We sell bedroom furniture in dark red cherry to retailers and need a free-standing wooden armoire to stand beside the bed and nightstands.
It is a traditional piece: two panelled doors over two drawers, with mouldings and bracket feet.

1. Volume: 400 a year, in batches. Works cost: 850 euros at most.
2. Size over everything: up to 1,150 mm wide and 2,100 mm high. Depth is 600 mm at most, because it stands in 600 mm recesses.
3. Shirts and jackets on 450 mm hangers must hang square to the doors with the doors shut, with 900 mm of free drop. Allow 20 kg of clothes.
4. Below them, a shelf for 15 kg that the owner can reset without tools.
5. Each drawer takes 30 kg, opens at least two thirds of its length and then stops. With 10 kg in it, 40 N must move it.
6. Each door opens 120° or more with the other shut, stays shut by itself, and opens with 40 N or less. A drawer pull must survive a 120 N tug.
7. Stability: it must stay up without wall fixings when both doors are at 90°, both full drawers are out, the cupboard is empty and a 27 kg child hangs on a drawer front, on carpet that raises the rear by 11 mm. Supply a wall restraint as well.
8. It must stand level on floors that are 10 mm out.
9. Two people carry it upstairs, at most 65 kg at a time, and need only a screwdriver there.
10. Bedrooms run from 30% to 65% humidity over the year. Nothing may split or jam, and no unfinished wood may show.
11. The maker is a mid-sized furniture works with saws, CNC routers, spindle moulders, lathes, veneer and bending presses, upholstery and a spray line. It buys from timber, board, glass, metalwork, plastics and fittings suppliers.

**Design reasoning**

**What the loads come to**

I design above the brief: 250 N on the hanging rod, 200 N on the shelf, 340 N in each drawer and 150 N on a drawer pull. The hard case is the child on the open drawer. Everything that moves weight forward has to be paid for with weight or reach elsewhere.

Humidity is the other governing load. I reckon on solid cherry moving about 1.1% across its grain over the year, and hardly at all along it.

**Two cases, not one**

A single tall case needs fewer panels, but the armoire comes to an estimated 120 kg, far over the 65 kg limit. So a cupboard stands on a separate chest. The cupboard holds about 0.057 m³ of plywood, 34 kg at 600 kg/m³. Two 6 kg doors, the crown and the fittings bring it to about 55 kg, and the chest weighs about the same before its 10 kg of ballast. Six screws through the cupboard floor join them at the waist moulding.

The case is 960 mm wide. Using the full 1,150 mm would add weight to both halves, and no need in the brief asks for it.

**Fitting a hanger into 600 mm**

The rod stands 252 mm behind the cupboard's front. A 450 mm hanger then clears the back panel by 28 mm and the screw head on the door by about 27 mm. With the pulls, the whole armoire is 579 mm deep.

**Plywood where it is wide, cherry where it is shaped**

A solid cherry side 520 mm deep would change by 5.7 mm, while the moulding along it would not. One of them would split or come loose. Solid sides would also use far more cherry, against the cost aim. The sides and level panels are therefore 18 mm veneered plywood with 12 mm cherry lippings. The panels sit in housings 9 mm deep, half the side's thickness.

Mouldings, feet, door frames and drawer fronts are cherry, because their shapes are cut into the wood.

**Doors that keep their gap**

A solid slab door 468 mm wide would move 5.1 mm, more than the 3 mm gap between the doors. A mitred frame with 55 mm stiles moves only 110 × 1.1% = 1.2 mm, so the two doors together take at most 2.4 mm of that gap. Its raised panel, 372 mm wide, moves 4.1 mm and floats in 10 mm grooves with 3 mm free at each edge. Foam spacers keep it centred. The panel is lacquered before framing, so shrinkage uncovers no bare wood.

The usual 110° cup hinge misses the 120° target. I buy loose-pin wrap-around hinges, three a door, which let it swing 170°. Two 15 N magnetic catches hold each door. They act 384 mm from the hinge axis and the pull acts at 445 mm, so opening takes 30 × 384/445 = 26 N.

**Drawers that stop short on purpose**

Wooden runners are cheap. But an 8 kg drawer with 10 kg in it, at a friction of 0.3, needs 18 × 9.81 × 0.3 = 53 N, over the 40 N allowed. Ball slides rated at 45 kg a pair carry the 38 kg of a full drawer.

Full-extension slides would bring the 500 mm boxes out 119 mm further than the 381 mm slides I choose. Two full drawers and the child would then add (2 × 38 + 27) × 9.81 × 0.119 = 120 Nm of tipping moment. The shorter travel is still 76% of the box.

**Weight at the back, feet at the front**

The backs are 9 mm plywood. Against 6 mm they add about 2.9 kg, 0.56 m behind the front glides' edge, which is worth 16 Nm. They also keep the cases square. The front glides' pads reach to within 1 mm of the feet's faces, so the tipping edge lies as far forward as the feet allow. The glides turn out by 12 mm for levelling.

That is not enough by itself. With 34 kg in each drawer, the child on one and the rear raised, I estimate a moment of 8 Nm the wrong way, and 23 Nm with light plywood. At 30 kg it would be near balance, and light plywood would still tip. So a steel bar of 800 × 80 × 20 mm stands on the chest's bottom, behind the lower drawer, and three M4 screws through the back hold it. It weighs 10 kg, and 0.54 m behind the tipping edge it brings 10 × 9.81 × 0.54 = 53 Nm.

**Rod and shelf**

A 25 mm hardwood rod would sag about 21 mm with 250 N at its middle. A steel tube of 25 × 1.5 mm sags 2.5 mm. Its stress is 250 × 917/4 ÷ 614 mm³ = 93 MPa, against a yield of 235 MPa.

The shelf rests on four spoon pins in any of six rows. Notches let it down 3 mm over them, so it has to be lifted before it can slide off. A cherry lip 36 mm deep stiffens its front edge.

**Making 400 a year**

This volume suits saws, routers and drilling jigs rather than special tooling.

- Panels are sawn, then housed and drilled on the router. Backs and drawer bottoms stay plain rectangles.
- Mouldings are mitred on the saw and routed along their length, so each keeps one section from end to end.
- Feet have their ogee and scroll routed. Dowels hold the mitres.
- Drawer boxes are 12 mm plywood. The ends' tongues lock into dados in the sides, so the corners don't rely on glue alone when the front is pulled.

Hinges, slides, catches, brass pulls, glides, rod sockets, shelf pins, dowels, screws, the tapped ballast bar and the anti-tip kit are bought. The drawer pulls have a stock 88.9 mm boring, and all pulls have M4 posts.

**Order of assembly**

1. Glue up the three moulding frames and the feet.
2. Build the chest on its base. The dust panel and back stand in one side while the other closes on them, then the top goes on. Screw the back while the glue is wet.
3. Build the cupboard likewise. Close the door frames over their lacquered panels, and glue the drawer boxes round their bottoms.
4. Sand, stain and lacquer, with no fittings on.
5. Fit the glides, screw the cupboard to the waist and the ballast to the chest's back, and fit slides, hinge leaves, catches, rod and shelf through the open fronts.
6. Hang the doors by dropping in their pins, then run in the drawers.

**Check against the brief**

The stronger slides and door stays called for below are not yet in the model that follows, and both hold up its release.

1. Cost: not costed, so the 850 euros are not shown to be met; materials, fittings and labour must be priced before release. Plywood panels, bought fittings and one meeting stile for both doors serve it.
2. Size: met, at 1,016 × 579 × 1,874 mm, or 1,886 mm high with the glides turned out.
3. Hanging: room met with the shelf on its lowest row, 991 mm below the rod's underside. The next row up leaves only 863 mm. Strength to be tested.
4. Shelf: it lifts off its pins by hand. Whether the ribbed pins also pull out without tools is to be tested, as is the load; if they stick, they need a looser peg.
5. Drawers: travel met, at 381 of 500 mm, ending at a stop. The slides' rating covers the load; the box's 6 mm bottom and the moving force are to be tested.
6. Doors: swing met, at 170° in the open, or past 120° once the stays are in, and over 120° when centred in a recess 1,150 mm wide. Staying shut met: with the rear 11 mm up, a 6 kg door swings outward with about 0.3 Nm, and its catches hold 30 × 0.384 = 11.5 Nm. The 26 N opening force and the drawer pulls are to be tested.
7. Stability: missed, because the child overloads the slides, as shown below. Against tipping, the ballast's 53 Nm cover the 23 Nm that would be missing with light plywood, and by estimate leave 53 − 23 = 30 Nm in hand. The wall restraint is supplied, and the owner must fix it.
8. Levelling: met, at 12 mm.
9. Carrying: six screws part the halves. About 55 kg each before the ballast, to be weighed. With the ballast, the chest travels without its 8 kg drawers, at 55 + 10 − 2 × 8 = 49 kg.
10. Humidity: the clearances cover the movement I reckon on, at 4.1 of 6 mm for the door panels, 2.4 of 3 mm between the doors and at most 2.3 of 4 mm under the lower drawer front; to be tested. No unfinished wood shows, as all of it is lacquered before the fittings go on.

**Weak spots**

- No interlock stops both drawers from being open together. A child hanging on a full one brings 30 + 8 + 27 = 65 kg onto slides rated at 45 kg. Ratings assume a spread load, whose middle is 192 mm from the middle of the slides' overlap; the child hangs 462 mm from it and so counts for 27 × 462/192 = 65 kg. The slides must give way to ones rated above 38 + 65 = 103 kg a pair that still stop at 381 mm and release by hand, tested with the child's weight on the front; these may be thicker and narrow the boxes.
- An open door leaned on at the end of its swing works its hinges with a lever of 472 mm to 8 mm at most. A 30 N push becomes about 1,800 N on their lands and, by estimate, brings the leaves near yield. Each door needs a stay that stops it past 120° but short of 170°, before the hinges take the push; its strength is to be worked out.
- The door panels have 6 mm of total play, which is loose for a framed panel. A tighter fit would leave little reserve over 4.1 mm of movement, so centring depends on the foam.

design.py (build123d, millimetres) builds the pieces and their assembly, and ends with product, the parts list, where each made piece names the folder of its shop programs. Part 1 of 2:

FILE: design.py
"""Armoire: a two-door cupboard on a two-drawer chest, with mitred mouldings and ogee bracket feet."""
from collections import namedtuple
from math import cos, radians, sin

from build123d import *


# Case. y = 0 is the front of the cupboard; the chest stands further forward.
WIDTH, REAR, CHEST_FRONT = 960, 520, -20
GLIDE_H, FOOT_H, CHEST_H, CUPBOARD_H = 4, 68, 455, 1256
PLY, THIN_PLY, LIPPING, EASE = 18, 6, 12, 1.5  # veneered plywood behind solid lippings
HOUSING, FIT = 9, 0.2  # depth of the sides' rebates and play of glued joints
INSIDE = WIDTH - 2 * PLY
PANEL_L, DRAWER_RAIL_H = INSIDE + 2 * HOUSING, 30
BACK_T, BACK_LIP = 9, 6  # the backs stand in grooves, and their weight steadies the case
BACK_Y = REAR - BACK_LIP - BACK_T
CHEST_D, CUPBOARD_D = (BACK_Y - LIPPING - y for y in (CHEST_FRONT, 0))

# Fastenings and their holes
Screw = namedtuple("Screw", "d length pilot clear")
SMALL, MEDIUM, LARGE = Screw(3, 16, 2.1, 3.4), Screw(3.5, 25, 2.5, 4), Screw(4, 40, 2.8, 4.5)
BACK_SCREW = MEDIUM._replace(length=30)
Pan = namedtuple("Pan", "d length head high")
CATCH_PAN, BRACKET_PAN = Pan(2.9, 16, 5.5, 2.4), Pan(4.2, 16, 8, 3.5)
LONG_PAN, SHORT_PAN = Pan(4.2, 16, 8, 2), Pan(4.2, 9.5, 8, 2)  # a slide's ball cage passes over heads of 2.5 at most
DROP_PAN, BAIL_PAN = Pan(4, 20, 8, 3.1), Pan(4, 30, 8, 3.1)
PAN_PILOT, PAN_CLEAR, SHORT_PILOT_DEPTH = 3, 4.6, 9
PILOT_DEPTH, EDGE_PILOT_DEPTH, FRAME_PILOT_DEPTH = 15, 23, 25
DOWEL_D, DOWEL_L, DOWEL_HOLE, DOWEL_DEPTH = 7.9, 32, 8, 17
RIBS = 0.1  # the prongs of tee nuts and the ribs of shelf pegs are drawn smooth, this much over their holes
FRONT_SCREWS = [(x, 20) for x in (-260, 260)]  # from a panel's front edge, into its moulding frame
SIDE_SCREW_X, SIDE_SCREW_Y = 425, (110, 450)
FRAME_SCREWS = FRONT_SCREWS + [(s * SIDE_SCREW_X, y) for s in (1, -1) for y in SIDE_SCREW_Y]
BACK_SCREW_X, CHEST_ROWS, CUPBOARD_ROWS = (-380, 0, 380), 3, 2
BALLAST_L, BALLAST_H, BALLAST_T, BALLAST_TAP = 800, 80, 20, 14  # a 10 kg steel bar, which stands on the chest's bottom against its back
BALLAST_Y = CHEST_H / 2 - PLY - BALLAST_H / 2  # from the middle of the back down to the middle of the bar
BALLAST_SCREWS = [(x, BALLAST_Y) for x in BACK_SCREW_X]
BRACKET_T, BRACKET_SCREWS = 2, [(0, CUPBOARD_D - y) for y in (30, 60)]  # anti-tip kit on the top
BRACKET_H, BRACKET_SLOT, STRAP_L, STRAP_W, STRAP_T = 22, 16, 150, 20, 1.2

# Moulding frames. Each profile runs outward and away from the face that meets the case.
Frame = namedtuple("Frame", "thick front under panels steps")
BASE = Frame(30, -26, 0, [CHEST_FRONT], [("out", 5), ("ovolo", 4), ("cove", 4), ("out", 2), ("ovolo", 10), ("down", 2), ("ovolo", 3)])
WAIST = Frame(25, -20, 6, [CHEST_FRONT, 0], [("out", 4), ("ovolo", 4), ("cove", 3), ("out", 3), ("ovolo", 12)])
CROWN = Frame(36, -22, 0, [0], [("out", 3), ("ovolo", 4), ("down", 2), ("cove", 6), ("ovolo", 10), ("down", 3), ("out", 3), ("ovolo", 2)])
INSET, FRAME_DOWELS = 70, (22, 48)  # the frames reach in under the case
REAR_RAIL_L = WIDTH - 2 * INSET - 1
REAR_RAIL_SCREWS = [(x, REAR - INSET / 2 - CHEST_FRONT - LIPPING) for x, _ in FRONT_SCREWS]

BASE_Z = GLIDE_H + FOOT_H
CHEST_Z = BASE_Z + BASE.thick
WAIST_Z = CHEST_Z + CHEST_H
CUPBOARD_Z = WAIST_Z + WAIST.thick
CROWN_Z = CUPBOARD_Z + CUPBOARD_H

# Feet: x from the outer corner, y up, z out through the thickness.
FOOT_T, FOOT_OUT, FOOT_SOLE, FOOT_L = 38, 28, 115, 182
OGEE = [(5, FOOT_T), (14, 33), (26, 31), (42, 35), (56, FOOT_T - 0.5), (FOOT_H, 35)]
SCROLL_RISE, SCROLL_COVE, SCROLL_LOBE = 10, 28, 38
FOOT_DOWELS, FOOT_DOWEL_Z, FOOT_JOINT_Y, FOOT_JOINT_Z = (65, 125), 16, (16, 48), 12
BRACE_L, BRACE_SOLE, BRACE_T, BRACE_IN, BRACE_DOWEL = 150, 90, 22, 25, 100
GLIDE_D, GLIDE_STEM, GLIDE_HOLE, GLIDE_AT = 28, (6, 25), (7.5, 27), (60, 23)  # M6 levelling glides, whose pads reach to the toes
NUT_FLANGE, NUT_L = (19, 1), 9  # their tee nuts

# Doors
DOOR_W, DOOR_H, DOOR_T, DOOR_GAP, DOOR_BACK = 468, 1250, 20, 3, -3.5
STILE_W, STILE_OVOLO, STILE_STEP = 55, 4, 1
GROOVE_W, GROOVE_D, GROOVE_Z, PANEL_PLAY = 6, 10, 5, 3  # a panel's width changes by 4 with the seasons
SPACER_L, SPACER_T = 20, 4  # foam that keeps the panel centred, before it is squeezed
DOOR_DOWELS = (21, 33)  # from the outer edge
RAISED_W, RAISED_H = (size - 2 * (STILE_W - GROOVE_D + PANEL_PLAY) for size in (DOOR_W, DOOR_H))
RAISED_T, TONGUE_T = DOOR_T - GROOVE_Z, GROOVE_W - 2 * FIT  # the lacquered tongue slips in its groove
TONGUE_W, BEVEL_W, LEDGE_W, FIELD_STEP = 9, 19, 3, 1.5
HINGE_AT, HINGE_L, KNUCKLE_D, LEAF_T = (-550, 0, 550), 50, 8, 1.5
KNUCKLE_X, KNUCKLE_Y, DOOR_SWING = 474, -8, 170
LEAF_HOLES, DOOR_SCREW_IN, CASE_SCREW_IN = (-15, 15), 22, 12
HINGE_PIN_D, HINGE_PIN_L, HINGE_TIP_L, STOP_LAND = 4, 46, 3.5, 5
HINGE_SCREWS = [h + s for h in HINGE_AT for s in LEAF_HOLES]
CASE_LEAF_SCREWS = [(x, CASE_SCREW_IN) for x in HINGE_SCREWS]
CATCH_X, CATCH_L, CATCH_H, CATCH_PITCH, CATCH_FLANGE, CATCH_SET, STRIKE_T = 90, 46, 14, 30, 3, 2, 1.5  # magnetic catches
CATCH_SCREWS = [(x + s * CATCH_PITCH / 2, CASE_SCREW_IN) for x in (CATCH_X, -CATCH_X) for s in (-1, 1)]
STRIKE_AT = (DOOR_W / 2 + DOOR_GAP / 2 - CATCH_X, PLY + CATCH_H / 2 - (CUPBOARD_H - DOOR_H) / 2)
DOOR_BUMPER_AT = (190, 8)  # on the back of each rail

# Shelf and rod, measured from the middle of a cupboard side's front edge
SHELF_L, SHELF_D, SHELF_Y, SHELF_LIP = INSIDE - 2, 460, 40, (20, 36)
PIN_D, PIN_L, SPOON_L, PIN_DEPTH, PIN_Y = 5, 9, 14, 11, (50, 450)
PIN_ROWS = range(-464, 200, 128)  # on the lowest row the shelf leaves 1,000 for shirts and jackets to hang
NOTCH_W, NOTCH_DEPTH = 10, 3  # the shelf sits down over its spoons, and can't be dragged off them
ROD_D, ROD_WALL, ROD_L, ROD_AT = 25, 1.5, INSIDE - 7, (CUPBOARD_H / 2 - PLY - 55, 240)
SOCKET_H, SOCKET_PLATE, SOCKET_PITCH = 14, 2, 48
SOCKET_SCREWS = [(ROD_AT[0], ROD_AT[1] + s * SOCKET_PITCH / 2) for s in (-1, 1)]

# Drawers; heights are from the panel that each one runs on.
DRAWER_PITCH = (CHEST_H - PLY) / 2
FRONT_W, FRONT_H, FRONT_T, FRONT_MID, FRONT_OVOLO, FRONT_STEP = 940, 212, 20, 92, 6, 1
SLIDE_L, SLIDE_H, SLIDE_SPACE, SLIDE_WEB, STROKE = 500, 35, 13, 1.5, 381  # ball slides for a side space of 12.7 to 13.5
SLIDE_Z, SLIDE_HOLES = (DRAWER_PITCH - PLY) / 2, (37, 229, 453)  # holes of the 32 mm system, from the chest's front
STOP_AT, STOP_H, STOP_W, LEVER_L, LEVER_PAD, LEVER_T = (12, 9), 5, 8, 60, 45, 0.8  # the slide's out-stop and its spring lever
SLIDE_SCREWS = [(s * DRAWER_PITCH / 2, y - LIPPING) for s in (-1, 1) for y in SLIDE_HOLES]
BOX_W, BOX_D, BOX_H, BOX_T, BOX_LIFT = INSIDE - 2 * SLIDE_SPACE, 500, 170, 12, 12
BOX_SLIDE_HOLES = (-192, 0, 192)  # from the middle of a drawer side
BOX_JOINT, BOX_SHOULDER = 6, 12  # corners tongued into dados that lock against the pull
BOX_END_L = BOX_W - 2 * (BOX_T - BOX_JOINT)
BOTTOM_W, BOTTOM_D = BOX_END_L - 1, BOX_D - 2 * (BOX_T - BOX_JOINT) - 1
BOX_SCREWS = [(x, y) for x in (-400, 400) for y in (45, 130)]
BOX_TO_FRONT = BOX_LIFT - FRONT_MID
BUMPER_D, BUMPER_H, BUMPER_AT = 10, 2, [(x, -7) for x in (-440, 440)]

# Bought brass pulls; z = 0 is the face of the wood.
PULL_X, PULL_UP, BORING = 256, 4, 88.9  # stock boring of 3 1/2 in
POST_X = [x + s * BORING / 2 for x in (PULL_X, -PULL_X) for s in (1, -1)]
ROSETTE_D, ROSETTE_T, ROSETTE_HOLE = 28, 4, 7.2
SPIGOT_D, SPIGOT_L, SEAT_D, SEAT_DEPTH = 7, 10, 7.5, 11
THREAD_D, THREAD_L, WASHER_T = 4, 11, 0.8  # M4
Post = namedtuple("Post", "ball neck collar centre")
BAIL_POST, EYE_POST = Post(10, 7.5, 10, 12), Post(18, 15, 16, 17)
COLLAR_H, BAIL_HOLE, BAIL_HOLE_DEPTH = 1.5, 4.6, 7
NECK_D, BOW_D, BAIL_SHOULDER, BAIL_LEAN, BAIL_NECK_R, BAIL_ARM, BAIL_BOW_R = 5.5, 6.6, 39, 15, 6, 9, 13
GRIP_D, GRIP_L = 10, 8
PIVOT_D, PIVOT_L = 4, 6
EYE_D, EYE_T, EYE_HOLE, FORK_W, FORK_DEPTH, EYE_PIN_D = 10, 7, 3.3, 7.6, 15, 3
TEARDROP, DROP_L, DROP_BACK = [(3.4, -19), (4.2, -27), (7.5, -38), (10, -47), (8, -54), (3, -57)], 63, 8

UP = (Align.CENTER, Align.CENTER, Align.MIN)
EDGE = (Align.CENTER, Align.MIN, Align.MIN)
DOWN = (Align.CENTER, Align.CENTER, Align.MAX)


def at(origin, x=(1, 0, 0), z=(0, 0, 1)):
    return Plane(origin, x_dir=x, z_dir=z).location


def on(z, points):
    return [Pos(x, y, z) for x, y in points]


def facing(normal, points):
    return [Plane(p, z_dir=normal).location for p in points]


def bore(places, d, depth=None):
    with Locations(*places):
        Hole(d / 2, depth)


def countersink(places, screw):
    with Locations(*places):
        CounterSinkHole(screw.clear / 2, screw.d, counter_sink_angle=90)


def trench(z, centres, length, width, depth):
    with Locations(*on(z, centres)):
        Box(length, width, depth, align=DOWN, mode=Mode.SUBTRACT)


def make_strip(length, width, thick):
    with BuildPart() as strip:
        Box(length, width, thick, align=UP)
    return strip.part


# ---- Case: every panel lies with its inner face up and its front edge at y = 0.
def side_blank(height, depth):
    """A side with rebates for the top and the bottom, and a groove for the back."""
    width = depth + BACK_T + BACK_LIP
    Box(height, width, PLY, align=EDGE)
    trench(PLY, [(s * (height - PLY) / 2, width / 2) for s in (-1, 1)], PLY, width, HOUSING)
    trench(PLY, [(0, depth + (BACK_T + FIT) / 2)], height, BACK_T + FIT, HOUSING)
    return width


def side_pilots(hand):
    return CASE_LEAF_SCREWS + [(hand * x, y) for x, y in SOCKET_SCREWS]


def pin_holes(hand):
    return [(hand * x, y) for y in PIN_Y for x in PIN_ROWS]


def make_cupboard_side(hand):
    with BuildPart() as side:
        side_blank(CUPBOARD_H, CUPBOARD_D)
        bore(on(PLY, side_pilots(hand)), SMALL.pilot, PILOT_DEPTH)
        bore(on(PLY, pin_holes(hand)), PIN_D, PIN_DEPTH)
    return side.part


def make_chest_side():
    with BuildPart() as side:
        width = side_blank(CHEST_H, CHEST_D)
        trench(PLY, [(0, width / 2)], PLY + FIT, width, HOUSING)
        bore(on(PLY, SLIDE_SCREWS), PAN_PILOT, PILOT_DEPTH)
    return side.part


def rear_pilots(depth):
    return facing((0, 1, 0), [(x, depth, PLY / 2) for x in BACK_SCREW_X])


def bracket_pilots():
    return facing((0, 0, -1), [(x, y, 0) for x, y in BRACKET_SCREWS])


def make_cupboard_panel(top):
    with BuildPart() as panel:
        Box(PANEL_L, CUPBOARD_D, PLY, align=EDGE)
        countersink(on(PLY, FRAME_SCREWS), LARGE)
        bore(on(PLY, CATCH_SCREWS), SMALL.pilot, PILOT_DEPTH)
        bore(rear_pilots(CUPBOARD_D), BACK_SCREW.pilot, EDGE_PILOT_DEPTH)
        if top:
            bore(bracket_pilots(), PAN_PILOT, PILOT_DEPTH)
    return panel.part


def make_chest_panel(screws=()):
    with BuildPart() as panel:
        Box(PANEL_L, CHEST_D, PLY, align=EDGE)
        if screws:
            countersink(on(PLY, screws), LARGE)
        bore(rear_pilots(CHEST_D), BACK_SCREW.pilot, EDGE_PILOT_DEPTH)
    return panel.part


def make_chest_bottom():
    return make_chest_panel(FRAME_SCREWS + REAR_RAIL_SCREWS)


def make_dust_panel():
    return make_chest_panel()


def make_chest_top():
    return make_chest_panel(FRAME_SCREWS)


def back_screws(height, rows):
    return [(x, (height - PLY) * (k / (rows - 1) - 0.5)) for k in range(rows) for x in BACK_SCREW_X]


def make_back(height, rows, ballast=False):
    with BuildPart() as back:
        Box(PANEL_L - 1, height, BACK_T, align=UP)
        countersink(on(BACK_T, back_screws(height, rows)), BACK_SCREW)
        if ballast:
            bore(on(BACK_T, BALLAST_SCREWS), LARGE.clear)
    return back.part


def make_ballast():
    """Its tapped face up, which goes against the back."""
    with BuildPart() as bar:
        Box(BALLAST_L, BALLAST_H, BALLAST_T, align=UP)
        bore(on(BALLAST_T, [(x, 0) for x in BACK_SCREW_X]), THREAD_D, BALLAST_TAP)
    return bar.part


def make_side_lipping(length):
    with BuildPart() as lipping:
        Box(length, PLY, LIPPING, align=UP)
        chamfer(lipping.edges().filter_by(Axis.X).group_by(Axis.Z)[-1], EASE)
    return lipping.part


def make_panel_lipping():
    return make_strip(INSIDE, PLY, LIPPING)


def make_drawer_rail():
    return make_strip(INSIDE, DRAWER_RAIL_H, LIPPING)


def shelf_notches():
    return [(s * SHELF_L / 2, LIPPING + y - SHELF_Y) for s in (-1, 1) for y in PIN_Y]


def make_shelf():
    """Underside up."""
    with BuildPart() as shelf:
        Box(SHELF_L, SHELF_D, PLY, align=EDGE)
        with BuildSketch(Plane.XY.offset(PLY)), Locations(*shelf_notches()):
            SlotCenterToCenter(2 * SPOON_L, NOTCH_W)
        extrude(amount=-NOTCH_DEPTH, mode=Mode.SUBTRACT)
    return shelf.part


def make_shelf_lipping():
    return make_strip(SHELF_L, *SHELF_LIP)


def make_rod():
    with BuildPart() as rod:
        Cylinder(ROD_D / 2, ROD_L)
        Hole(ROD_D / 2 - ROD_WALL)
    return rod.part


# ---- Mouldings: y = 0 is the line of the case, and the profile stands out toward -y.
def profile_points(frame):
    """Each step of the profile with the point (y, z) at which it ends."""
    y, z, points = 0, frame.thick, []
    for kind, size in frame.steps:
        y, z = y - size * (kind != "down"), z - size * (kind != "out")
        points.append((kind, size, y, z))
    return points


def moulding_ends(frame, hand):
    """Where a length starts and ends, and which ends are mitred. Hand 0 is the front length, 1 and -1 the returns."""
    run = REAR - frame.front
    return {0: (-WIDTH / 2, WIDTH / 2, 1, 1), 1: (0, run, 1, 0), -1: (-run, 0, 0, 1)}[hand]


def moulding_pilots(frame, hand):
    ahead = [front + LIPPING - frame.front for front in frame.panels]
    if hand:
        return [(hand * (a + y), WIDTH / 2 - SIDE_SCREW_X) for a in ahead for y in SIDE_SCREW_Y]
    return [(x, a + y) for a in ahead for x, y in FRONT_SCREWS]


def mitre_holes(x, end, insets, z):
    return facing((end, 1, 0), [(x - end * y, y, z) for y in insets])


def moulding_dowels(frame, hand):
    x0, x1, first, last = moulding_ends(frame, hand)
    holes = first * mitre_holes(x0, -1, FRAME_DOWELS, frame.thick / 2) + last * mitre_holes(x1, 1, FRAME_DOWELS, frame.thick / 2)
    if frame is BASE:
        starts = x0 - first * FOOT_OUT, x1 + last * FOOT_OUT
        y = FOOT_T - FOOT_OUT - FOOT_DOWEL_Z
        holes += facing((0, 0, -1), [(x, y, 0) for d in FOOT_DOWELS for x in (starts[0] + d, starts[1] - d)])
    return holes


def make_moulding(frame, hand):
    x0, x1, first, last = moulding_ends(frame, hand)
    points = profile_points(frame)
    nose = points[-1][2]
    with BuildPart() as moulding:
        with BuildSketch(Plane.YZ):
            with BuildLine():
                edge = Polyline((nose + frame.under, 0), (INSET, 0), (INSET, frame.thick), (0, frame.thick))
                for kind, size, y, z in points:
                    if kind in ("ovolo", "cove"):
                        edge = RadiusArc(edge @ 1, (y, z), size if kind == "cove" else -size)
                    else:
                        edge = Line(edge @ 1, (y, z))
                if frame.under:
                    RadiusArc(edge @ 1, (nose + frame.under, 0), -frame.under)
                else:
                    Line(edge @ 1, (nose, 0))
            make_face()
        extrude(amount=WIDTH, both=True)
        with BuildSketch():
            Polygon((x0 + first * nose, nose), (x1 - last * nose, nose), (x1 - last * INSET, INSET), (x0 + first * INSET, INSET), align=None)
        extrude(amount=frame.thick, mode=Mode.INTERSECT)
        bore(on(frame.thick, moulding_pilots(frame, hand)), LARGE.pilot, FRAME_PILOT_DEPTH)
        bore(moulding_dowels(frame, hand), DOWEL_HOLE, DOWEL_DEPTH)
    return moulding.part


def rear_rail_dowels():
    x = WIDTH / 2 + FOOT_OUT - FOOT_T - BRACE_DOWEL
    return facing((0, 0, -1), [(s * x, INSET / 2 - BRACE_IN, 0) for s in (1, -1)])


def make_rear_rail():
    with BuildPart() as rail:
        Box(REAR_RAIL_L, INSET, BASE.thick, align=UP)
        bore(on(BASE.thick, [(x, 0) for x, _ in REAR_RAIL_SCREWS]), LARGE.pilot, FRAME_PILOT_DEPTH)
        bore(rear_rail_dowels(), DOWEL_HOLE, DOWEL_DEPTH)
    return rail.part


# ---- Feet: hand 1 runs toward +x from its corner, hand -1 toward -x.
def foot_dowels(hand, mitred):
    """Two holes in the top edge, then two in the mitre or for the rear brace."""
    top = facing((0, 1, 0), [(hand * x, FOOT_H, FOOT_DOWEL_Z) for x in FOOT_DOWELS])
    if mitred:
        return top + facing((-hand, 0, -1), [(hand * (FOOT_T - FOOT_JOINT_Z), y, FOOT_JOINT_Z) for y in FOOT_JOINT_Y])
    return top + facing((0, 0, -1), [(hand * BRACE_IN, y, 0) for y in FOOT_JOINT_Y])


def glide_hole(hand):
    """Every board is bored, so that it can stand at the front or at the side."""
    return facing((0, -1, 0), [(hand * GLIDE_AT[0], 0, GLIDE_AT[1])])


def make_foot(hand, mitred):
    knee_x, knee_y = FOOT_SOLE + SCROLL_COVE, SCROLL_RISE + SCROLL_COVE
    with BuildPart() as foot:
        with BuildSketch(Plane.YZ):
            with BuildLine():
                Spline(*OGEE)
                Polyline(OGEE[0], (0, FOOT_T), (0, 0), (FOOT_H, 0), OGEE[-1])
            make_face()
        extrude(amount=hand * FOOT_L, dir=(1, 0, 0))
        with BuildSketch():
            with BuildLine():
                RadiusArc((hand * FOOT_SOLE, SCROLL_RISE), (hand * knee_x, knee_y), hand * SCROLL_COVE)
                lobe = JernArc((hand * knee_x, knee_y), (hand, 0), SCROLL_LOBE, hand * 90)
                Polyline(lobe @ 1, (0, knee_y + SCROLL_LOBE), (0, 0), (hand * FOOT_SOLE, 0), (hand * FOOT_SOLE, SCROLL_RISE))
            make_face()
        extrude(amount=FOOT_T, dir=(0, 0, 1), mode=Mode.INTERSECT)
        if mitred:
            split(bisect_by=Plane((0, 0, FOOT_T), z_dir=(hand, 0, 1)))
        bore(foot_dowels(hand, mitred), DOWEL_HOLE, DOWEL_DEPTH)
        bore(glide_hole(hand), *GLIDE_HOLE)
    return foot.part


def brace_dowels():
    return facing((0, 1, 0), [(BRACE_DOWEL, FOOT_H, 0)]) + facing((-1, 0, 0), [(0, y, 0) for y in FOOT_JOINT_Y])


def make_brace():
    with BuildPart() as brace:
        with BuildSketch():
            Polygon((0, 0), (BRACE_SOLE, 0), (BRACE_L, FOOT_H), (0, FOOT_H), align=None)
        extrude(amount=BRACE_T / 2, both=True)
        bore(brace_dowels(), DOWEL_HOLE, DOWEL_DEPTH)
    return brace.part


# ---- Doors: each member lies face up with its outer edge at y = 0.
def door_dowels(length):
    return [hole for end in (1, -1) for hole in mitre_holes(end * length / 2, end, DOOR_DOWELS, DOOR_T / 2)]

def hinge_pilots():
    return facing((0, 0, -1), [(x, DOOR_SCREW_IN, 0) for x in HINGE_SCREWS])


def strike_pilot(hand):
    return facing((0, 0, -1), [(hand * STRIKE_AT[0], STRIKE_AT[1], 0)])


def make_door_member(length, pilots=(), pull=False):
    with BuildPart() as member:
        Box(length, STILE_W, DOOR_T - STILE_STEP, align=EDGE)
        fillet(member.edges().filter_by(Axis.X).group_by(Axis.Z)[-1], STILE_OVOLO)
        with Locations((0, STILE_OVOLO, 0)):
            Box(length, STILE_W - 2 * STILE_OVOLO, DOOR_T, align=EDGE)
        trench(GROOVE_Z + GROOVE_W, [(0, STILE_W - GROOVE_D / 2)], length, GROOVE_D, GROOVE_W)
        for end in (1, -1):
            split(bisect_by=Plane((end * length / 2, 0, 0), z_dir=(-end, -1, 0)))
        bore(door_dowels(length), DOWEL_HOLE, DOWEL_DEPTH)
        if pilots:
            bore(pilots, SMALL.pilot, PILOT_DEPTH)
        if pull:
            with Locations((0, STILE_W / 2, DOOR_T)):
                CounterBoreHole(LARGE.clear / 2, SEAT_D / 2, SEAT_DEPTH)
    return member.part


def make_hinge_stile():
    return make_door_member(DOOR_H, hinge_pilots())


def make_meeting_stile():
    return make_door_member(DOOR_H, pull=True)


def make_door_rail(hand):
    return make_door_member(DOOR_W, strike_pilot(hand))

def make_raised_panel():
    # Solid cherry with the grain along x, which floats in its grooves. Three edge-glued boards, drawn as one
    with BuildPart() as panel:
        Box(RAISED_H, RAISED_W, TONGUE_T, align=UP)
        for z, inset in ((TONGUE_T, TONGUE_W), (RAISED_T - FIELD_STEP, TONGUE_W + BEVEL_W)):
            with BuildSketch(Plane.XY.offset(z)):
                Rectangle(RAISED_H - 2 * inset, RAISED_W - 2 * inset)
        loft(ruled=True)
        field = 2 * (TONGUE_W + BEVEL_W + LEDGE_W)
        Box(RAISED_H - field, RAISED_W - field, RAISED_T, align=UP)
    return panel.part


# ---- Drawers: the box's walls lie with their inner face up and their lower edge at y = 0.
def front_pilots():
    return facing((0, 0, -1), [(x, y + BOX_TO_FRONT, 0) for x, y in BOX_SCREWS])


def make_drawer_front():
    # Screwed to its box near the middle of its height. Two edge-glued boards, drawn as one
    with BuildPart() as front:
        Box(FRONT_W, FRONT_H, FRONT_T - FRONT_STEP, align=UP)
        fillet(front.edges().group_by(Axis.Z)[-1], FRONT_OVOLO)
        Box(FRONT_W - 2 * FRONT_OVOLO, FRONT_H - 2 * FRONT_OVOLO, FRONT_T, align=UP)
        with Locations(*on(FRONT_T, [(x, PULL_UP) for x in POST_X])):
            CounterBoreHole(LARGE.clear / 2, SEAT_D / 2, SEAT_DEPTH)
        bore(front_pilots(), MEDIUM.pilot, PILOT_DEPTH)
    return front.part


def box_wall(length):
    Box(length, BOX_H, BOX_T, align=EDGE)
    trench(BOX_T, [(0, BOX_SHOULDER + THIN_PLY / 2)], length, THIN_PLY + FIT, BOX_JOINT)


def box_dados():
    return [s * (BOX_D / 2 - BOX_T + BOX_JOINT / 2) for s in (-1, 1)]


def slide_pilots():
    return facing((0, 0, -1), [(x, SLIDE_Z - BOX_LIFT, 0) for x in BOX_SLIDE_HOLES])


def make_box_side():
    with BuildPart() as side:
        box_wall(BOX_D)
        trench(BOX_T, [(x, BOX_H / 2) for x in box_dados()], BOX_JOINT + FIT, BOX_H, BOX_JOINT)
        bore(slide_pilots(), PAN_PILOT, SHORT_PILOT_DEPTH)
    return side.part


def make_box_end(front):
    with BuildPart() as end:
        box_wall(BOX_END_L)
        trench(BOX_T - BOX_JOINT, [(s * (BOX_END_L - BOX_JOINT) / 2, BOX_H / 2) for s in (-1, 1)], BOX_JOINT, BOX_H, BOX_T - BOX_JOINT)
        if front:
            countersink(on(BOX_T, BOX_SCREWS), MEDIUM)
            bore(on(BOX_T, [(x, PULL_UP - BOX_TO_FRONT) for x in POST_X]), LARGE.clear)
    return end.part


def make_box_bottom():
    return make_strip(BOTTOM_W, BOTTOM_D, THIN_PLY)


# ---- Bought brass pulls
def make_rosette():
    """From the hole outward: a seat for the post, a dome, a flat ring and a rounded rim."""
    rim, hole = ROSETTE_D / 2, ROSETTE_HOLE / 2
    with BuildPart() as rosette:
        with BuildSketch(Plane.XZ):
            with BuildLine():
                seat = Line((hole, ROSETTE_T), (6.5, ROSETTE_T))
                dome = JernArc(seat @ 1, (1, 0), 6, -45)
                ring = Line(dome @ 1, (rim - 1.5, (dome @ 1).Y))
                edge = JernArc(ring @ 1, (1, 0), 1.5, -90)
                Polyline(edge @ 1, (rim, 0), (hole, 0), seat @ 0)
            make_face()
        revolve(axis=Axis.Z)
    return rosette.part


def post_body(post):
    """A ball on a neck and a collar; the spigot passes the rosette and takes the screw from behind."""
    with Locations((0, 0, post.centre)):
        Sphere(post.ball / 2, rotation=(0, 0, 90))
    with Locations((0, 0, ROSETTE_T)):
        Cylinder(SPIGOT_D / 2, SPIGOT_L + ROSETTE_T, align=DOWN)
        Cylinder(post.collar / 2, COLLAR_H / 3, align=UP)
        Cylinder(post.neck / 2, post.centre - ROSETTE_T, align=UP)
    with Locations((0, 0, ROSETTE_T + COLLAR_H / 3)):
        Cone(post.collar / 2, post.neck / 2, COLLAR_H, align=UP)
    bore(facing((0, 0, -1), [(0, 0, -SPIGOT_L)]), THREAD_D, THREAD_L)


def make_bail_post():
    with BuildPart() as post:
        post_body(BAIL_POST)
        bore(facing((-1, 0, 0), [(-BAIL_POST.ball / 2, 0, BAIL_POST.centre)]), BAIL_HOLE, BAIL_HOLE_DEPTH)
    return post.part


def make_eye_post():
    with BuildPart() as post:
        post_body(EYE_POST)
        trench(EYE_POST.centre + EYE_POST.ball / 2, [(0, 0)], FORK_W, EYE_POST.ball, FORK_DEPTH)
        with Locations((0, 0, EYE_POST.centre)):
            Cylinder(EYE_PIN_D / 2, EYE_POST.ball, rotation=(0, 90, 0))
    return post.part


def make_bail():
    """Each half: a pivot, a swan neck, an arm that thickens, and the bow to the grip."""
    with BuildLine():
        start = Line((BAIL_SHOULDER, 0), (BAIL_SHOULDER - 2, 0))
        neck = JernArc(start @ 1, start % 1, BAIL_NECK_R, 90 + BAIL_LEAN)
        arm = Line(neck @ 1, neck @ 1 + (neck % 1) * BAIL_ARM)
        bow = JernArc(arm @ 1, arm % 1, BAIL_BOW_R, -90 - BAIL_LEAN)
        low = (bow @ 1).Y
        middle = Line(bow @ 1, (0, low))
    with BuildPart() as bail:
        with Locations(Plane(arm @ 0, x_dir=(0, 0, 1), z_dir=arm % 0)):
            Cone(NECK_D / 2, BOW_D / 2, BAIL_ARM, align=UP)
        for d, first, second in ((NECK_D, start, neck), (BOW_D, bow, middle)):
            with BuildSketch(Plane(first @ 0, x_dir=(0, 0, 1), z_dir=first % 0)):
                Circle(d / 2)
            sweep(path=Wire([first, second]))
        with BuildSketch(Plane.YZ.offset(BAIL_SHOULDER)):
            Circle(PIVOT_D / 2)
        extrude(amount=PIVOT_L)
        with BuildSketch(Plane((0, low, 0))):  # the grip: a swelling between two beads
            with BuildLine():
                swell = JernArc((GRIP_L / 2, GRIP_D / 2), (1, 0), 8, -30)
                ThreePointArc(swell @ 1, (9.5, 4.7), (11, 4))
                Polyline((11, 4), (20, 3.2), (20, 0), (0, 0), (0, GRIP_D / 2), swell @ 0)
            make_face()
        revolve(axis=Axis((0, low, 0), (1, 0, 0)))
        mirror(about=Plane.YZ)
    return bail.part


def make_drop():
    with BuildPart() as drop:
        with BuildSketch():
            with BuildLine():
                Polyline((0, -3), (3.3, -3), (3.3, -10), (3.8, -14))
                ThreePointArc((3.8, -14), (5.5, -16.5), TEARDROP[0])
                Spline(*TEARDROP)
                ThreePointArc(TEARDROP[-1], (3.8, -60), (0, -DROP_L))
                Line((0, -DROP_L), (0, -3))
            make_face()
        revolve(axis=Axis.Y)
        Cylinder(EYE_D / 2, EYE_T, rotation=(0, 90, 0))
        bore(facing((1, 0, 0), [(0, 0, 0)]), EYE_HOLE)
    return drop.part


# ---- Other bought parts
def make_case_leaf():
    """The fixed half of a loose-pin hinge, about its pin: it wraps round the edge of the side. The open door's edge lies flat on its land."""
    inner, face, r = INSIDE / 2 - KNUCKLE_X, -KNUCKLE_Y, KNUCKLE_D / 2
    screw_y = face + LIPPING + CASE_SCREW_IN
    edge, lean = KNUCKLE_X - DOOR_GAP / 2 - DOOR_W, radians(180 - DOOR_SWING)
    land = [((edge + y * sin(lean)) / cos(lean), y) for y in (face - STOP_LAND, face)]
    with BuildPart() as leaf:
        with BuildSketch():
            Polygon((r - LEAF_T, 0), (r, 0), *land, (inner, face), (inner, screw_y + 8), (inner - LEAF_T, screw_y + 8),
                    (inner - LEAF_T, face - LEAF_T), (r, face - LEAF_T), align=None)
            Circle(r)
            Circle(HINGE_PIN_D / 2, mode=Mode.SUBTRACT)
        extrude(amount=HINGE_L / 2, both=True)
        chamfer(leaf.edges().filter_by(Axis.X).filter_by_position(Axis.Y, screw_y, screw_y + 9), 4)
        Cylinder(r + 0.2, 0.6 * HINGE_L + 0.2, mode=Mode.SUBTRACT)
        for s in LEAF_HOLES:
            with Locations(*facing((-1, 0, 0), [(inner - LEAF_T, screw_y, s)])):
                CounterSinkHole(SMALL.clear / 2, SMALL.d, LEAF_T, 90)
    return leaf.part


def make_door_leaf():
    back, r = DOOR_BACK - KNUCKLE_Y, KNUCKLE_D / 2
    screw_x = DOOR_GAP / 2 + DOOR_W - DOOR_SCREW_IN - KNUCKLE_X
    with BuildPart() as leaf:
        with BuildSketch():
            Polygon((-r, 0), (LEAF_T - r, 0), (LEAF_T - r, back + LEAF_T), (screw_x, back + LEAF_T), (screw_x, back), (-r, back), align=None)
            Circle(r)
            Circle(HINGE_PIN_D / 2 + 0.05, mode=Mode.SUBTRACT)
        extrude(amount=0.3 * HINGE_L, both=True)
        with Locations((screw_x, back + LEAF_T / 2, 0)):
            Box(18, LEAF_T, HINGE_L)
        countersink(facing((0, 1, 0), [(screw_x, back + LEAF_T, s) for s in LEAF_HOLES]), SMALL)
    return leaf.part


def make_hinge_pin(length):
    """The ball-tipped pin, or the short tip that closes the knuckle from below."""
    with BuildPart() as pin:
        with BuildSketch(Plane.XZ):
            with BuildLine():
                Polyline((0, 4), (0, -length), (HINGE_PIN_D / 2, -length), (HINGE_PIN_D / 2, 0))
                ThreePointArc((HINGE_PIN_D / 2, 0), (2.5, 1.5), (0, 4))
            make_face()
        revolve(axis=Axis.Z)
    return pin.part


def make_spacer():
    with BuildPart() as spacer:
        Box(SPACER_L, SPACER_T, GROOVE_W - 1, align=(Align.CENTER, Align.MIN, Align.CENTER))
    return spacer.part


def make_catch():
    """A magnet and its pole plates in a housing; its slots let the face be set against the door's strike."""
    face = DOOR_BACK + STRIKE_T - LIPPING
    with BuildPart() as catch:
        with Locations((0, face, 0)):
            Box(CATCH_L, 18, CATCH_H, align=EDGE)
            Box(CATCH_L, 34, CATCH_FLANGE, align=EDGE)
        with BuildSketch(), Locations(*[(s * CATCH_PITCH / 2, CASE_SCREW_IN) for s in (-1, 1)]):
            SlotCenterToCenter(2 * CATCH_SET, SMALL.clear, rotation=90)
        extrude(amount=CATCH_FLANGE, mode=Mode.SUBTRACT)
    return catch.part


def make_strike():
    with BuildPart() as strike:
        Box(36, 12, STRIKE_T, align=UP)
        countersink([Pos(0, 0, STRIKE_T)], SMALL)
    return strike.part


def make_slide_member(height, holes, stop=False):
    """A channel of a ball slide, lying on its web; the balls and the hold-in detent lie inside the unit."""
    flange = SLIDE_SPACE - 2 * SLIDE_WEB
    with BuildPart() as member:
        Box(SLIDE_L, height, flange, align=(Align.MIN, Align.CENTER, Align.MIN))
        trench(flange, [(SLIDE_L / 2, 0)], SLIDE_L, height - 2 * SLIDE_WEB, flange - SLIDE_WEB)
        bore(on(SLIDE_WEB, [(x, 0) for x in holes]), PAN_CLEAR)
        if stop:
            with Locations(STOP_AT):
                Box(2 * SLIDE_WEB, STOP_W, STOP_H, align=(Align.MAX, Align.CENTER, Align.MIN))
    return member.part


def make_slide_lever():
    """A leaf on the drawer member. Its hook rides over the stop on the way in and catches behind it on the way out;
    its pad then stands in front of the chest, where a finger presses it toward the drawer."""
    root, pad, hook, t = SLIDE_SPACE - SLIDE_WEB, STOP_H + 1, STOP_H - 2, LEVER_T
    with BuildPart() as lever:
        with BuildSketch(Plane.XZ):
            Polygon((-LEVER_L - 10, root), (-LEVER_L - 10, root - t), (-LEVER_L, root - t), (-LEVER_PAD, pad), (0, pad), (0, hook), (t, hook),
                    (10, pad), (10, pad + t), (t, hook + t), (t, pad + t), (-LEVER_PAD, pad + t), (-LEVER_L, root), align=None)
        extrude(amount=STOP_W / 2, both=True)
    return lever.part


def make_bracket():
    # One is screwed to the top. The other lies there on its strap, until the owner fixes it to a wall stud with the kit's two screws
    with BuildPart() as bracket:
        with Locations((0, CUPBOARD_D, 0)):
            Box(36, 72, BRACKET_T, align=(Align.CENTER, Align.MAX, Align.MIN))
            Box(36, BRACKET_T, BRACKET_H, align=(Align.CENTER, Align.MAX, Align.MIN))
        trench(BRACKET_SLOT, [(0, CUPBOARD_D)], STRAP_W + 2, 4 * BRACKET_T, 4)
        bore(on(BRACKET_T, BRACKET_SCREWS), PAN_CLEAR)
    return bracket.part


def make_strap():
    # Webbing, looped through the slots of both brackets; its buckle isn't drawn
    bar = BRACKET_H - BRACKET_SLOT
    with BuildPart() as strap:
        with BuildSketch(Plane.YZ), Locations((CUPBOARD_D - (STRAP_L + BRACKET_T) / 2, BRACKET_H - bar / 2)):
            SlotCenterToCenter(STRAP_L + BRACKET_T, bar + 2 * STRAP_T)
            SlotCenterToCenter(STRAP_L + BRACKET_T, bar, mode=Mode.SUBTRACT)
        extrude(amount=STRAP_W / 2, both=True)
    return strap.part


def make_socket():
    """Open toward +x, so that the rod drops in."""
    with BuildPart() as socket:
        Cylinder(ROD_D / 2 + 2.5, SOCKET_H, align=UP)
        with Locations((ROD_D / 2, 0, 0)):
            Box(ROD_D, ROD_D, SOCKET_H, align=UP, mode=Mode.SUBTRACT)
        Hole(ROD_D / 2)
        with BuildSketch():
            SlotOverall(SOCKET_PITCH + 16, 32, rotation=90)
        extrude(amount=SOCKET_PLATE)
        countersink(on(SOCKET_PLATE, [(0, s * SOCKET_PITCH / 2) for s in (-1, 1)]), SMALL)
    return socket.part


def make_shelf_pin():
    """A peg with a flat spoon, on which the shelf lies."""
    with BuildPart() as pin:
        Cylinder((PIN_D + RIBS) / 2, PIN_L, align=DOWN)
        Box(2, 9, SPOON_L, align=(Align.MAX, Align.CENTER, Align.MIN))
    return pin.part


def make_tee_nut():
    with BuildPart() as nut:
        Cylinder(NUT_FLANGE[0] / 2, NUT_FLANGE[1], align=UP)
        Cylinder((GLIDE_HOLE[0] + RIBS) / 2, NUT_L, align=DOWN)
        Hole(GLIDE_STEM[0] / 2)
    return nut.part


def make_glide():
    """Screwed right home; it turns out by 12 to level the case."""
    with BuildPart() as glide:
        Cylinder(GLIDE_D / 2, GLIDE_H - NUT_FLANGE[1], align=UP)
        Cylinder(GLIDE_STEM[0] / 2, GLIDE_STEM[1], align=DOWN)
    return glide.part


def make_bumper(height):
    with BuildPart() as bumper:
        Cone(0.42 * BUMPER_D, BUMPER_D / 2, height, align=DOWN)
    return bumper.part


def make_dowel():
    with BuildPart() as dowel:
        Cylinder(DOWEL_D / 2, DOWEL_L, align=UP)
        chamfer(dowel.edges().filter_by(GeomType.CIRCLE), 1)
    return dowel.part


def make_wood_screw(screw):
    d, length = screw.d, screw.length
    with BuildPart() as part:
        with BuildSketch(Plane.XZ):
            Polygon((0, 0), (0, -length), (0.1, -length), (d / 2, 1.2 * d - length), (d / 2, -d / 2), (d, 0), align=None)
        revolve(axis=Axis.Z)
    return part.part


def make_pan_screw(pan):
    with BuildPart() as screw:
        Cylinder(pan.head / 2, pan.high, align=UP)
        fillet(screw.edges().sort_by(Axis.Z)[-1], pan.high / 2)
        Cylinder(pan.d / 2, pan.length, align=DOWN)
    return screw.part


def make_washer():
    with BuildPart() as washer:
        Cylinder(4.5, WASHER_T, align=UP)
        Hole(2.15)
    return washer.part


if __name__ == "__main__":
    X, Y, Z = Vector(1, 0, 0), Vector(0, 1, 0), Vector(0, 0, 1)
    HANDS, FLIP = (1, -1), Rot(0, 180, 0)  # right first, then left
    chest_mid, cupboard_mid = CHEST_Z + CHEST_H / 2, CUPBOARD_Z + CUPBOARD_H / 2

    # Case
    bottom, dust = (Pos(0, CHEST_FRONT + LIPPING, CHEST_Z + k * DRAWER_PITCH) for k in (0, 1))
    chest_top = Pos(0, CHEST_FRONT + LIPPING, WAIST_Z) * FLIP
    floor, top = Pos(0, LIPPING, CUPBOARD_Z), Pos(0, LIPPING, CROWN_Z) * FLIP
    chest_sides = [at((s * WIDTH / 2, CHEST_FRONT + LIPPING, chest_mid), s * Z, -s * X) for s in HANDS]
    sides = [at((s * WIDTH / 2, LIPPING, cupboard_mid), s * Z, -s * X) for s in HANDS]
    ceilings = [dust * Pos(0, 0, PLY) * FLIP, chest_top]  # over each drawer, inner face down
    on_edge = at((0, 0, PLY / 2), X, -Y)
    chest_back, back = (at((0, BACK_Y, z), X, Y) for z in (chest_mid, cupboard_mid))
    shelf_top = cupboard_mid + PIN_ROWS[0] - NOTCH_DEPTH + PLY
    catches = [p * Pos(s * CATCH_X, 0, PLY) for p in (floor, top) for s in HANDS]

    # Frames and feet: front, right and left lengths
    def lengths(place):
        return [place] + [place * Pos(s * WIDTH / 2, 0, 0) * Rot(0, 0, s * 90) for s in HANDS]

    base, waist = lengths(Pos(0, BASE.front, BASE_Z)), lengths(Pos(0, WAIST.front, WAIST_Z))
    crown = lengths(Pos(0, CROWN.front, CROWN_Z + CROWN.thick) * FLIP)
    run, foot_in = REAR - BASE.front, FOOT_T - FOOT_OUT

    def under(length, x):
        return base[length] * at((x, foot_in, -FOOT_H), X, -Y)

    feet = [(under(0, WIDTH / 2 + FOOT_OUT), -1), (under(1, -FOOT_OUT), 1), (under(0, -WIDTH / 2 - FOOT_OUT), 1), (under(2, FOOT_OUT), -1),
            (under(1, run), -1), (under(2, -run), 1)]
    nuts = [feet[k][0] * glide_hole(feet[k][1])[0] for k in (0, 2, 4, 5)]
    braces = [at((s * (WIDTH / 2 - foot_in), REAR - BRACE_IN, GLIDE_H), -s * X, s * Y) for s in HANDS]

    # Doors: the left one is the right one turned through 180 degrees
    doors = [at((s * (DOOR_GAP + DOOR_W) / 2, DOOR_BACK, cupboard_mid), s * X, -Y) for s in HANDS]
    spans = [(DOOR_W, DOOR_H), (DOOR_H, DOOR_W)] * 2
    members = [[door * Rot(0, 0, 90 * k) * Pos(0, -spans[k][1] / 2, 0) for door in doors] for k in range(4)]
    hinges = [at((s * KNUCKLE_X, KNUCKLE_Y, cupboard_mid + h), s * X, s * Z) for s in HANDS for h in HINGE_AT]
    rails = [(members[k][d], hand) for d in (0, 1) for k, hand in ((0, -1), (2, 1))]
    strikes = [rail * Pos(hand * STRIKE_AT[0], STRIKE_AT[1], 0) * FLIP for rail, hand in rails]
    spacers = [members[k][d] * Pos(s * spans[k][0] / 4, STILE_W - GROOVE_D, GROOVE_Z + GROOVE_W / 2) for d in (0, 1) for k in range(4) for s in HANDS]

    drops = [at((s * (DOOR_GAP + STILE_W) / 2, DOOR_BACK - DOOR_T, cupboard_mid), X, -Y) for s in HANDS]

    # Drawers: lower first
    drawers = [Pos(0, CHEST_FRONT - BUMPER_H, CHEST_Z + PLY + k * DRAWER_PITCH) for k in (0, 1)]
    fronts = [d * at((0, 0, FRONT_MID), X, -Y) for d in drawers]
    box_fronts = [d * at((0, 0, BOX_LIFT), -X, Y) for d in drawers]
    box_sides = [d * at((s * BOX_W / 2, BOX_D / 2, BOX_LIFT), -s * Y, -s * X) for d in drawers for s in HANDS]
    slides = [d * at((s * INSIDE / 2, BUMPER_H, SLIDE_Z), Y, -s * X) for d in drawers for s in HANDS]
    posts = [f * Pos(x, PULL_UP, FRONT_T) * Rot(0, 0, 180 * (k % 2)) for f in fronts for k, x in enumerate(POST_X)]
    bails = [f * Pos(s * PULL_X, PULL_UP, FRONT_T + BAIL_POST.centre) for f in fronts for s in HANDS]
    washers = [p * Pos(0, 0, -DOOR_T) * FLIP for p in drops] + [p * Pos(0, 0, -FRONT_T - BOX_T) * FLIP for p in posts]

    def each(piece, places):
        return [place * piece for place in places]

    def within(places, spots):
        return [place * spot for place in places for spot in spots]

    dowel = make_dowel()
    half_in = Pos(0, 0, -DOWEL_L / 2)
    small, medium, large = map(make_wood_screw, (SMALL, MEDIUM, LARGE))

    assembly = Compound(children=[
        bottom * make_chest_bottom(),  # Chest bottom-1
        dust * make_dust_panel(),  # Dust panel-1

        chest_top * make_chest_top(),  # Chest top-1
        *each(make_chest_side(), chest_sides),  # Chest side
        chest_back * make_back(CHEST_H, CHEST_ROWS, ballast=True),  # Chest back-1
        chest_back * Pos(0, BALLAST_Y, -BALLAST_T) * make_ballast(),  # Ballast bar-1
        floor * make_cupboard_panel(False),  # Cupboard floor-1
        top * make_cupboard_panel(True),  # Cupboard top-1
        *each(make_bracket(), [top * FLIP * Pos(0, -y, 0) for y in (0, STRAP_L)]),  # Anti-tip bracket
        top * FLIP * make_strap(),  # Anti-tip strap-1
        sides[0] * make_cupboard_side(1),  # Right side-1
        sides[1] * make_cupboard_side(-1),  # Left side-1
        back * make_back(CUPBOARD_H, CUPBOARD_ROWS),  # Cupboard back-1
        *each(make_side_lipping(CHEST_H), within(chest_sides, [on_edge])),  # Chest lipping
        *each(make_side_lipping(CUPBOARD_H), within(sides, [on_edge])),  # Cupboard lipping
        *each(make_panel_lipping(), within((bottom, floor, top), [on_edge])),  # Panel lipping
        *each(make_drawer_rail(), within(ceilings, [Pos(0, 0, (DRAWER_RAIL_H - PLY) / 2) * on_edge])),  # Drawer rail
        Pos(0, SHELF_Y, shelf_top) * FLIP * make_shelf(),  # Shelf-1
        Pos(0, SHELF_Y - SHELF_LIP[0] / 2, shelf_top - SHELF_LIP[1]) * make_shelf_lipping(),  # Shelf lipping-1
        *each(make_shelf_pin(), [p * Pos(s * PIN_ROWS[0], y, PLY) * Rot(0, 0, 90 - s * 90) for p, s in zip(sides, HANDS) for y in PIN_Y]),  # Shelf pin
        at((0, LIPPING + ROD_AT[1], cupboard_mid + ROD_AT[0]), Y, X) * make_rod(),  # Hanging rod-1
        *each(make_socket(), [p * Pos(s * ROD_AT[0], ROD_AT[1], PLY) * Rot(0, 0, 90 - s * 90) for p, s in zip(sides, HANDS)]),  # Rod socket
        *each(make_catch(), catches),  # Catch
        base[0] * make_moulding(BASE, 0),  # Base front-1
        base[1] * make_moulding(BASE, 1),  # Base right-1
        base[2] * make_moulding(BASE, -1),  # Base left-1
        Pos(0, REAR - INSET / 2, BASE_Z) * make_rear_rail(),  # Base rear rail-1
        waist[0] * make_moulding(WAIST, 0),  # Waist front-1
        waist[1] * make_moulding(WAIST, 1),  # Waist right-1
        waist[2] * make_moulding(WAIST, -1),  # Waist left-1
        crown[0] * make_moulding(CROWN, 0),  # Crown front-1
        crown[1] * make_moulding(CROWN, 1),  # Crown left-1
        crown[2] * make_moulding(CROWN, -1),  # Crown right-1
        *each(make_foot(-1, True), (feet[0][0], feet[3][0])),  # Front foot A
        *each(make_foot(1, True), (feet[1][0], feet[2][0])),  # Front foot B
        feet[4][0] * make_foot(-1, False),  # Rear foot right-1
        feet[5][0] * make_foot(1, False),  # Rear foot left-1
        *each(make_brace(), braces),  # Foot brace
        *each(make_tee_nut(), nuts),  # Tee nut
        *each(make_glide(), within(nuts, [Pos(0, 0, NUT_FLANGE[1])])),  # Glide
        *each(make_door_rail(-1), members[0]),  # Door rail A
        *each(make_hinge_stile(), members[1]),  # Hinge stile
        *each(make_door_rail(1), members[2]),  # Door rail B
        *each(make_meeting_stile(), members[3]),  # Meeting stile
        *each(make_raised_panel(), within(doors, [Pos(0, 0, GROOVE_Z) * Rot(0, 0, 90)])),  # Raised panel
        *each(make_spacer(), spacers),  # Panel spacer
        *each(make_case_leaf(), hinges),  # Hinge case leaf
        *each(make_door_leaf(), hinges),  # Hinge door leaf
        *each(make_hinge_pin(HINGE_PIN_L), [Pos(h.position + HINGE_L / 2 * Z) for h in hinges]),  # Hinge pin
        *each(make_hinge_pin(HINGE_TIP_L), [Pos(h.position - HINGE_L / 2 * Z) * FLIP for h in hinges]),  # Hinge tip
        *each(make_strike(), strikes),  # Strike
        *each(make_bumper(-DOOR_BACK), [rail * Pos(hand * DOOR_BUMPER_AT[0], DOOR_BUMPER_AT[1], 0) for rail, hand in rails]),  # Door bumper
        *each(make_drawer_front(), fronts),  # Drawer front
        *each(make_box_end(True), box_fronts),  # Box front
        *each(make_box_end(False), within(drawers, [at((0, BOX_D, BOX_LIFT), X, -Y)])),  # Box back
        *each(make_box_side(), box_sides),  # Box side
        *each(make_box_bottom(), within(drawers, [Pos(0, BOX_D / 2, BOX_LIFT + BOX_SHOULDER)])),  # Box bottom
        *each(make_bumper(BUMPER_H), within(drawers, [at((x, 0, z), X, -Y) for x, z in BUMPER_AT])),  # Bumper
        *each(make_slide_member(SLIDE_H, SLIDE_HOLES, stop=True), slides),  # Slide case member
        *each(make_slide_lever(), within(slides, [Pos(*STOP_AT) * Pos(STROKE, 0)])),  # Slide lever
        *each(make_slide_member(SLIDE_H - 2 * SLIDE_WEB - FIT, [BOX_D / 2 - BUMPER_H + x for x in BOX_SLIDE_HOLES]),
              within(slides, [Pos(0, 0, SLIDE_SPACE) * Rot(180, 0, 0)])),  # Slide drawer member
        *each(make_rosette(), drops + posts),  # Rosette
        *each(make_eye_post(), drops),  # Eye post
        *each(make_drop(), within(drops, [Pos(0, 0, EYE_POST.centre)])),  # Drop
        *each(make_bail_post(), posts),  # Bail post
        *each(make_bail(), bails),  # Bail
        *each(make_washer(), washers),  # Washer
        *each(make_pan_screw(DROP_PAN), within(washers[:2], [Pos(0, 0, WASHER_T)])),  # Drop pull screw
        *each(make_pan_screw(BAIL_PAN), within(washers[2:], [Pos(0, 0, WASHER_T)])),  # Bail pull screw
        *each(dowel, [p[0] * h * half_in for p, f in ((base, BASE), (waist, WAIST), (crown, CROWN)) for h in moulding_dowels(f, 0)[:4]]),  # Frame dowel
        *each(dowel, [p * h * half_in for p, hand in feet for h in foot_dowels(hand, True)[:2]] + within(braces, [brace_dowels()[0] * half_in])),  # Foot dowel
        *each(dowel, [feet[k][0] * h * half_in for k in (0, 2, 4, 5) for h in foot_dowels(feet[k][1], k < 4)[2:]]),  # Corner dowel
        *each(dowel, [members[k][d] * h * half_in for d in (0, 1) for k in range(4) for h in door_dowels(spans[k][0])[:2]]),  # Door dowel
        *each(large, within((bottom, chest_top, floor, top), on(PLY, FRAME_SCREWS)) + within([bottom], on(PLY, REAR_RAIL_SCREWS))),  # Frame screw
        *each(make_wood_screw(BACK_SCREW), within([chest_back], on(BACK_T, back_screws(CHEST_H, CHEST_ROWS)))
              + within([back], on(BACK_T, back_screws(CUPBOARD_H, CUPBOARD_ROWS)))),  # Back screw
        *each(medium, within(box_fronts, on(BOX_T, BOX_SCREWS))),  # Front screw
        *each(make_pan_screw(LONG_PAN), within(chest_sides, on(PLY + SLIDE_WEB, SLIDE_SCREWS))),  # Case slide screw
        *each(make_pan_screw(SHORT_PAN), within(box_sides, [p * Pos(0, 0, SLIDE_WEB) for p in slide_pilots()])),  # Box slide screw
        *each(make_pan_screw(BRACKET_PAN), [top * p * Pos(0, 0, BRACKET_T) for p in bracket_pilots()]),  # Bracket screw
        *each(make_pan_screw(DROP_PAN), within([chest_back], on(BACK_T, BALLAST_SCREWS))),  # Ballast screw
        *each(small, within(members[1], [p * Pos(0, 0, LEAF_T) for p in hinge_pilots()])),  # Door leaf screw
        *each(small, within(sides, on(PLY + LEAF_T, CASE_LEAF_SCREWS))),  # Case leaf screw
        *each(small, [p * Pos(s * x, y, PLY + SOCKET_PLATE) for p, s in zip(sides, HANDS) for x, y in SOCKET_SCREWS]),  # Socket screw
        *each(make_pan_screw(CATCH_PAN), within((floor, top), on(PLY + CATCH_FLANGE, CATCH_SCREWS))),  # Catch screw
        *each(small, within(strikes, [Pos(0, 0, STRIKE_T)])),  # Strike screw
    ])

    def n(name, first, last=None):
        return [f"{name}-{k}" for k in range(first, (last or first) + 1)]

    def nth(k, *counts):
        """The copies that belong to the k-th door or drawer, from (name, copies in each) pairs."""
        return [c for name, count in counts for c in n(name, k * count - count + 1, k * count)]

    def glue(piece, *others):
        return [[piece, other, "glue"] for other in others]

    def dowelled(name, k, a, b, count=2):
        return glue(a, b) + [j for d in nth(k, (name, count)) for j in glue(d, a, b)]

    def put(copies, way=None, travel=60):
        copies = [copies] if isinstance(copies, str) else copies
        if way is None:
            return {"put": copies}
        return {"put": copies, "path": way} if isinstance(way, list) else {"put": copies, "from": way.normalized(), "travel": travel}

    def group(name, *steps):
        return {"group": name, "steps": list(steps)}

    joins, order, bodies, joints, stops = [], [], {"case": []}, [], []

    # All the woodwork is glued up first, in the white. Mitred frames; the crown lies upside down
    for k, (name, s) in enumerate((("Base", 1), ("Waist", 1), ("Crown", -1))):
        steps = [put(f"{name} front-1")]
        for i, side in enumerate((-s, s), 1):
            length = f"{name} {'right' if side > 0 else 'left'}-1"
            joins += dowelled("Frame dowel", 2 * k + i, f"{name} front-1", length)
            steps += [put(nth(2 * k + i, ("Frame dowel", 2)), side * X + Y), put(length, side * X + Y)]
        order.append(group(name.lower(), *steps))

    # Feet
    boards = ["Front foot A-1", "Front foot B-1", "Front foot B-2", "Front foot A-2", "Rear foot right-1", "Rear foot left-1"]
    for k, (board, length) in enumerate(zip(boards, ("front", "right", "front", "left", "right", "left")), 1):
        joins += dowelled("Foot dowel", k, board, f"Base {length}-1")
    joins += [[f"Tee nut-{k}", boards[b], "press"] for k, b in enumerate((0, 2, 4, 5), 1)]
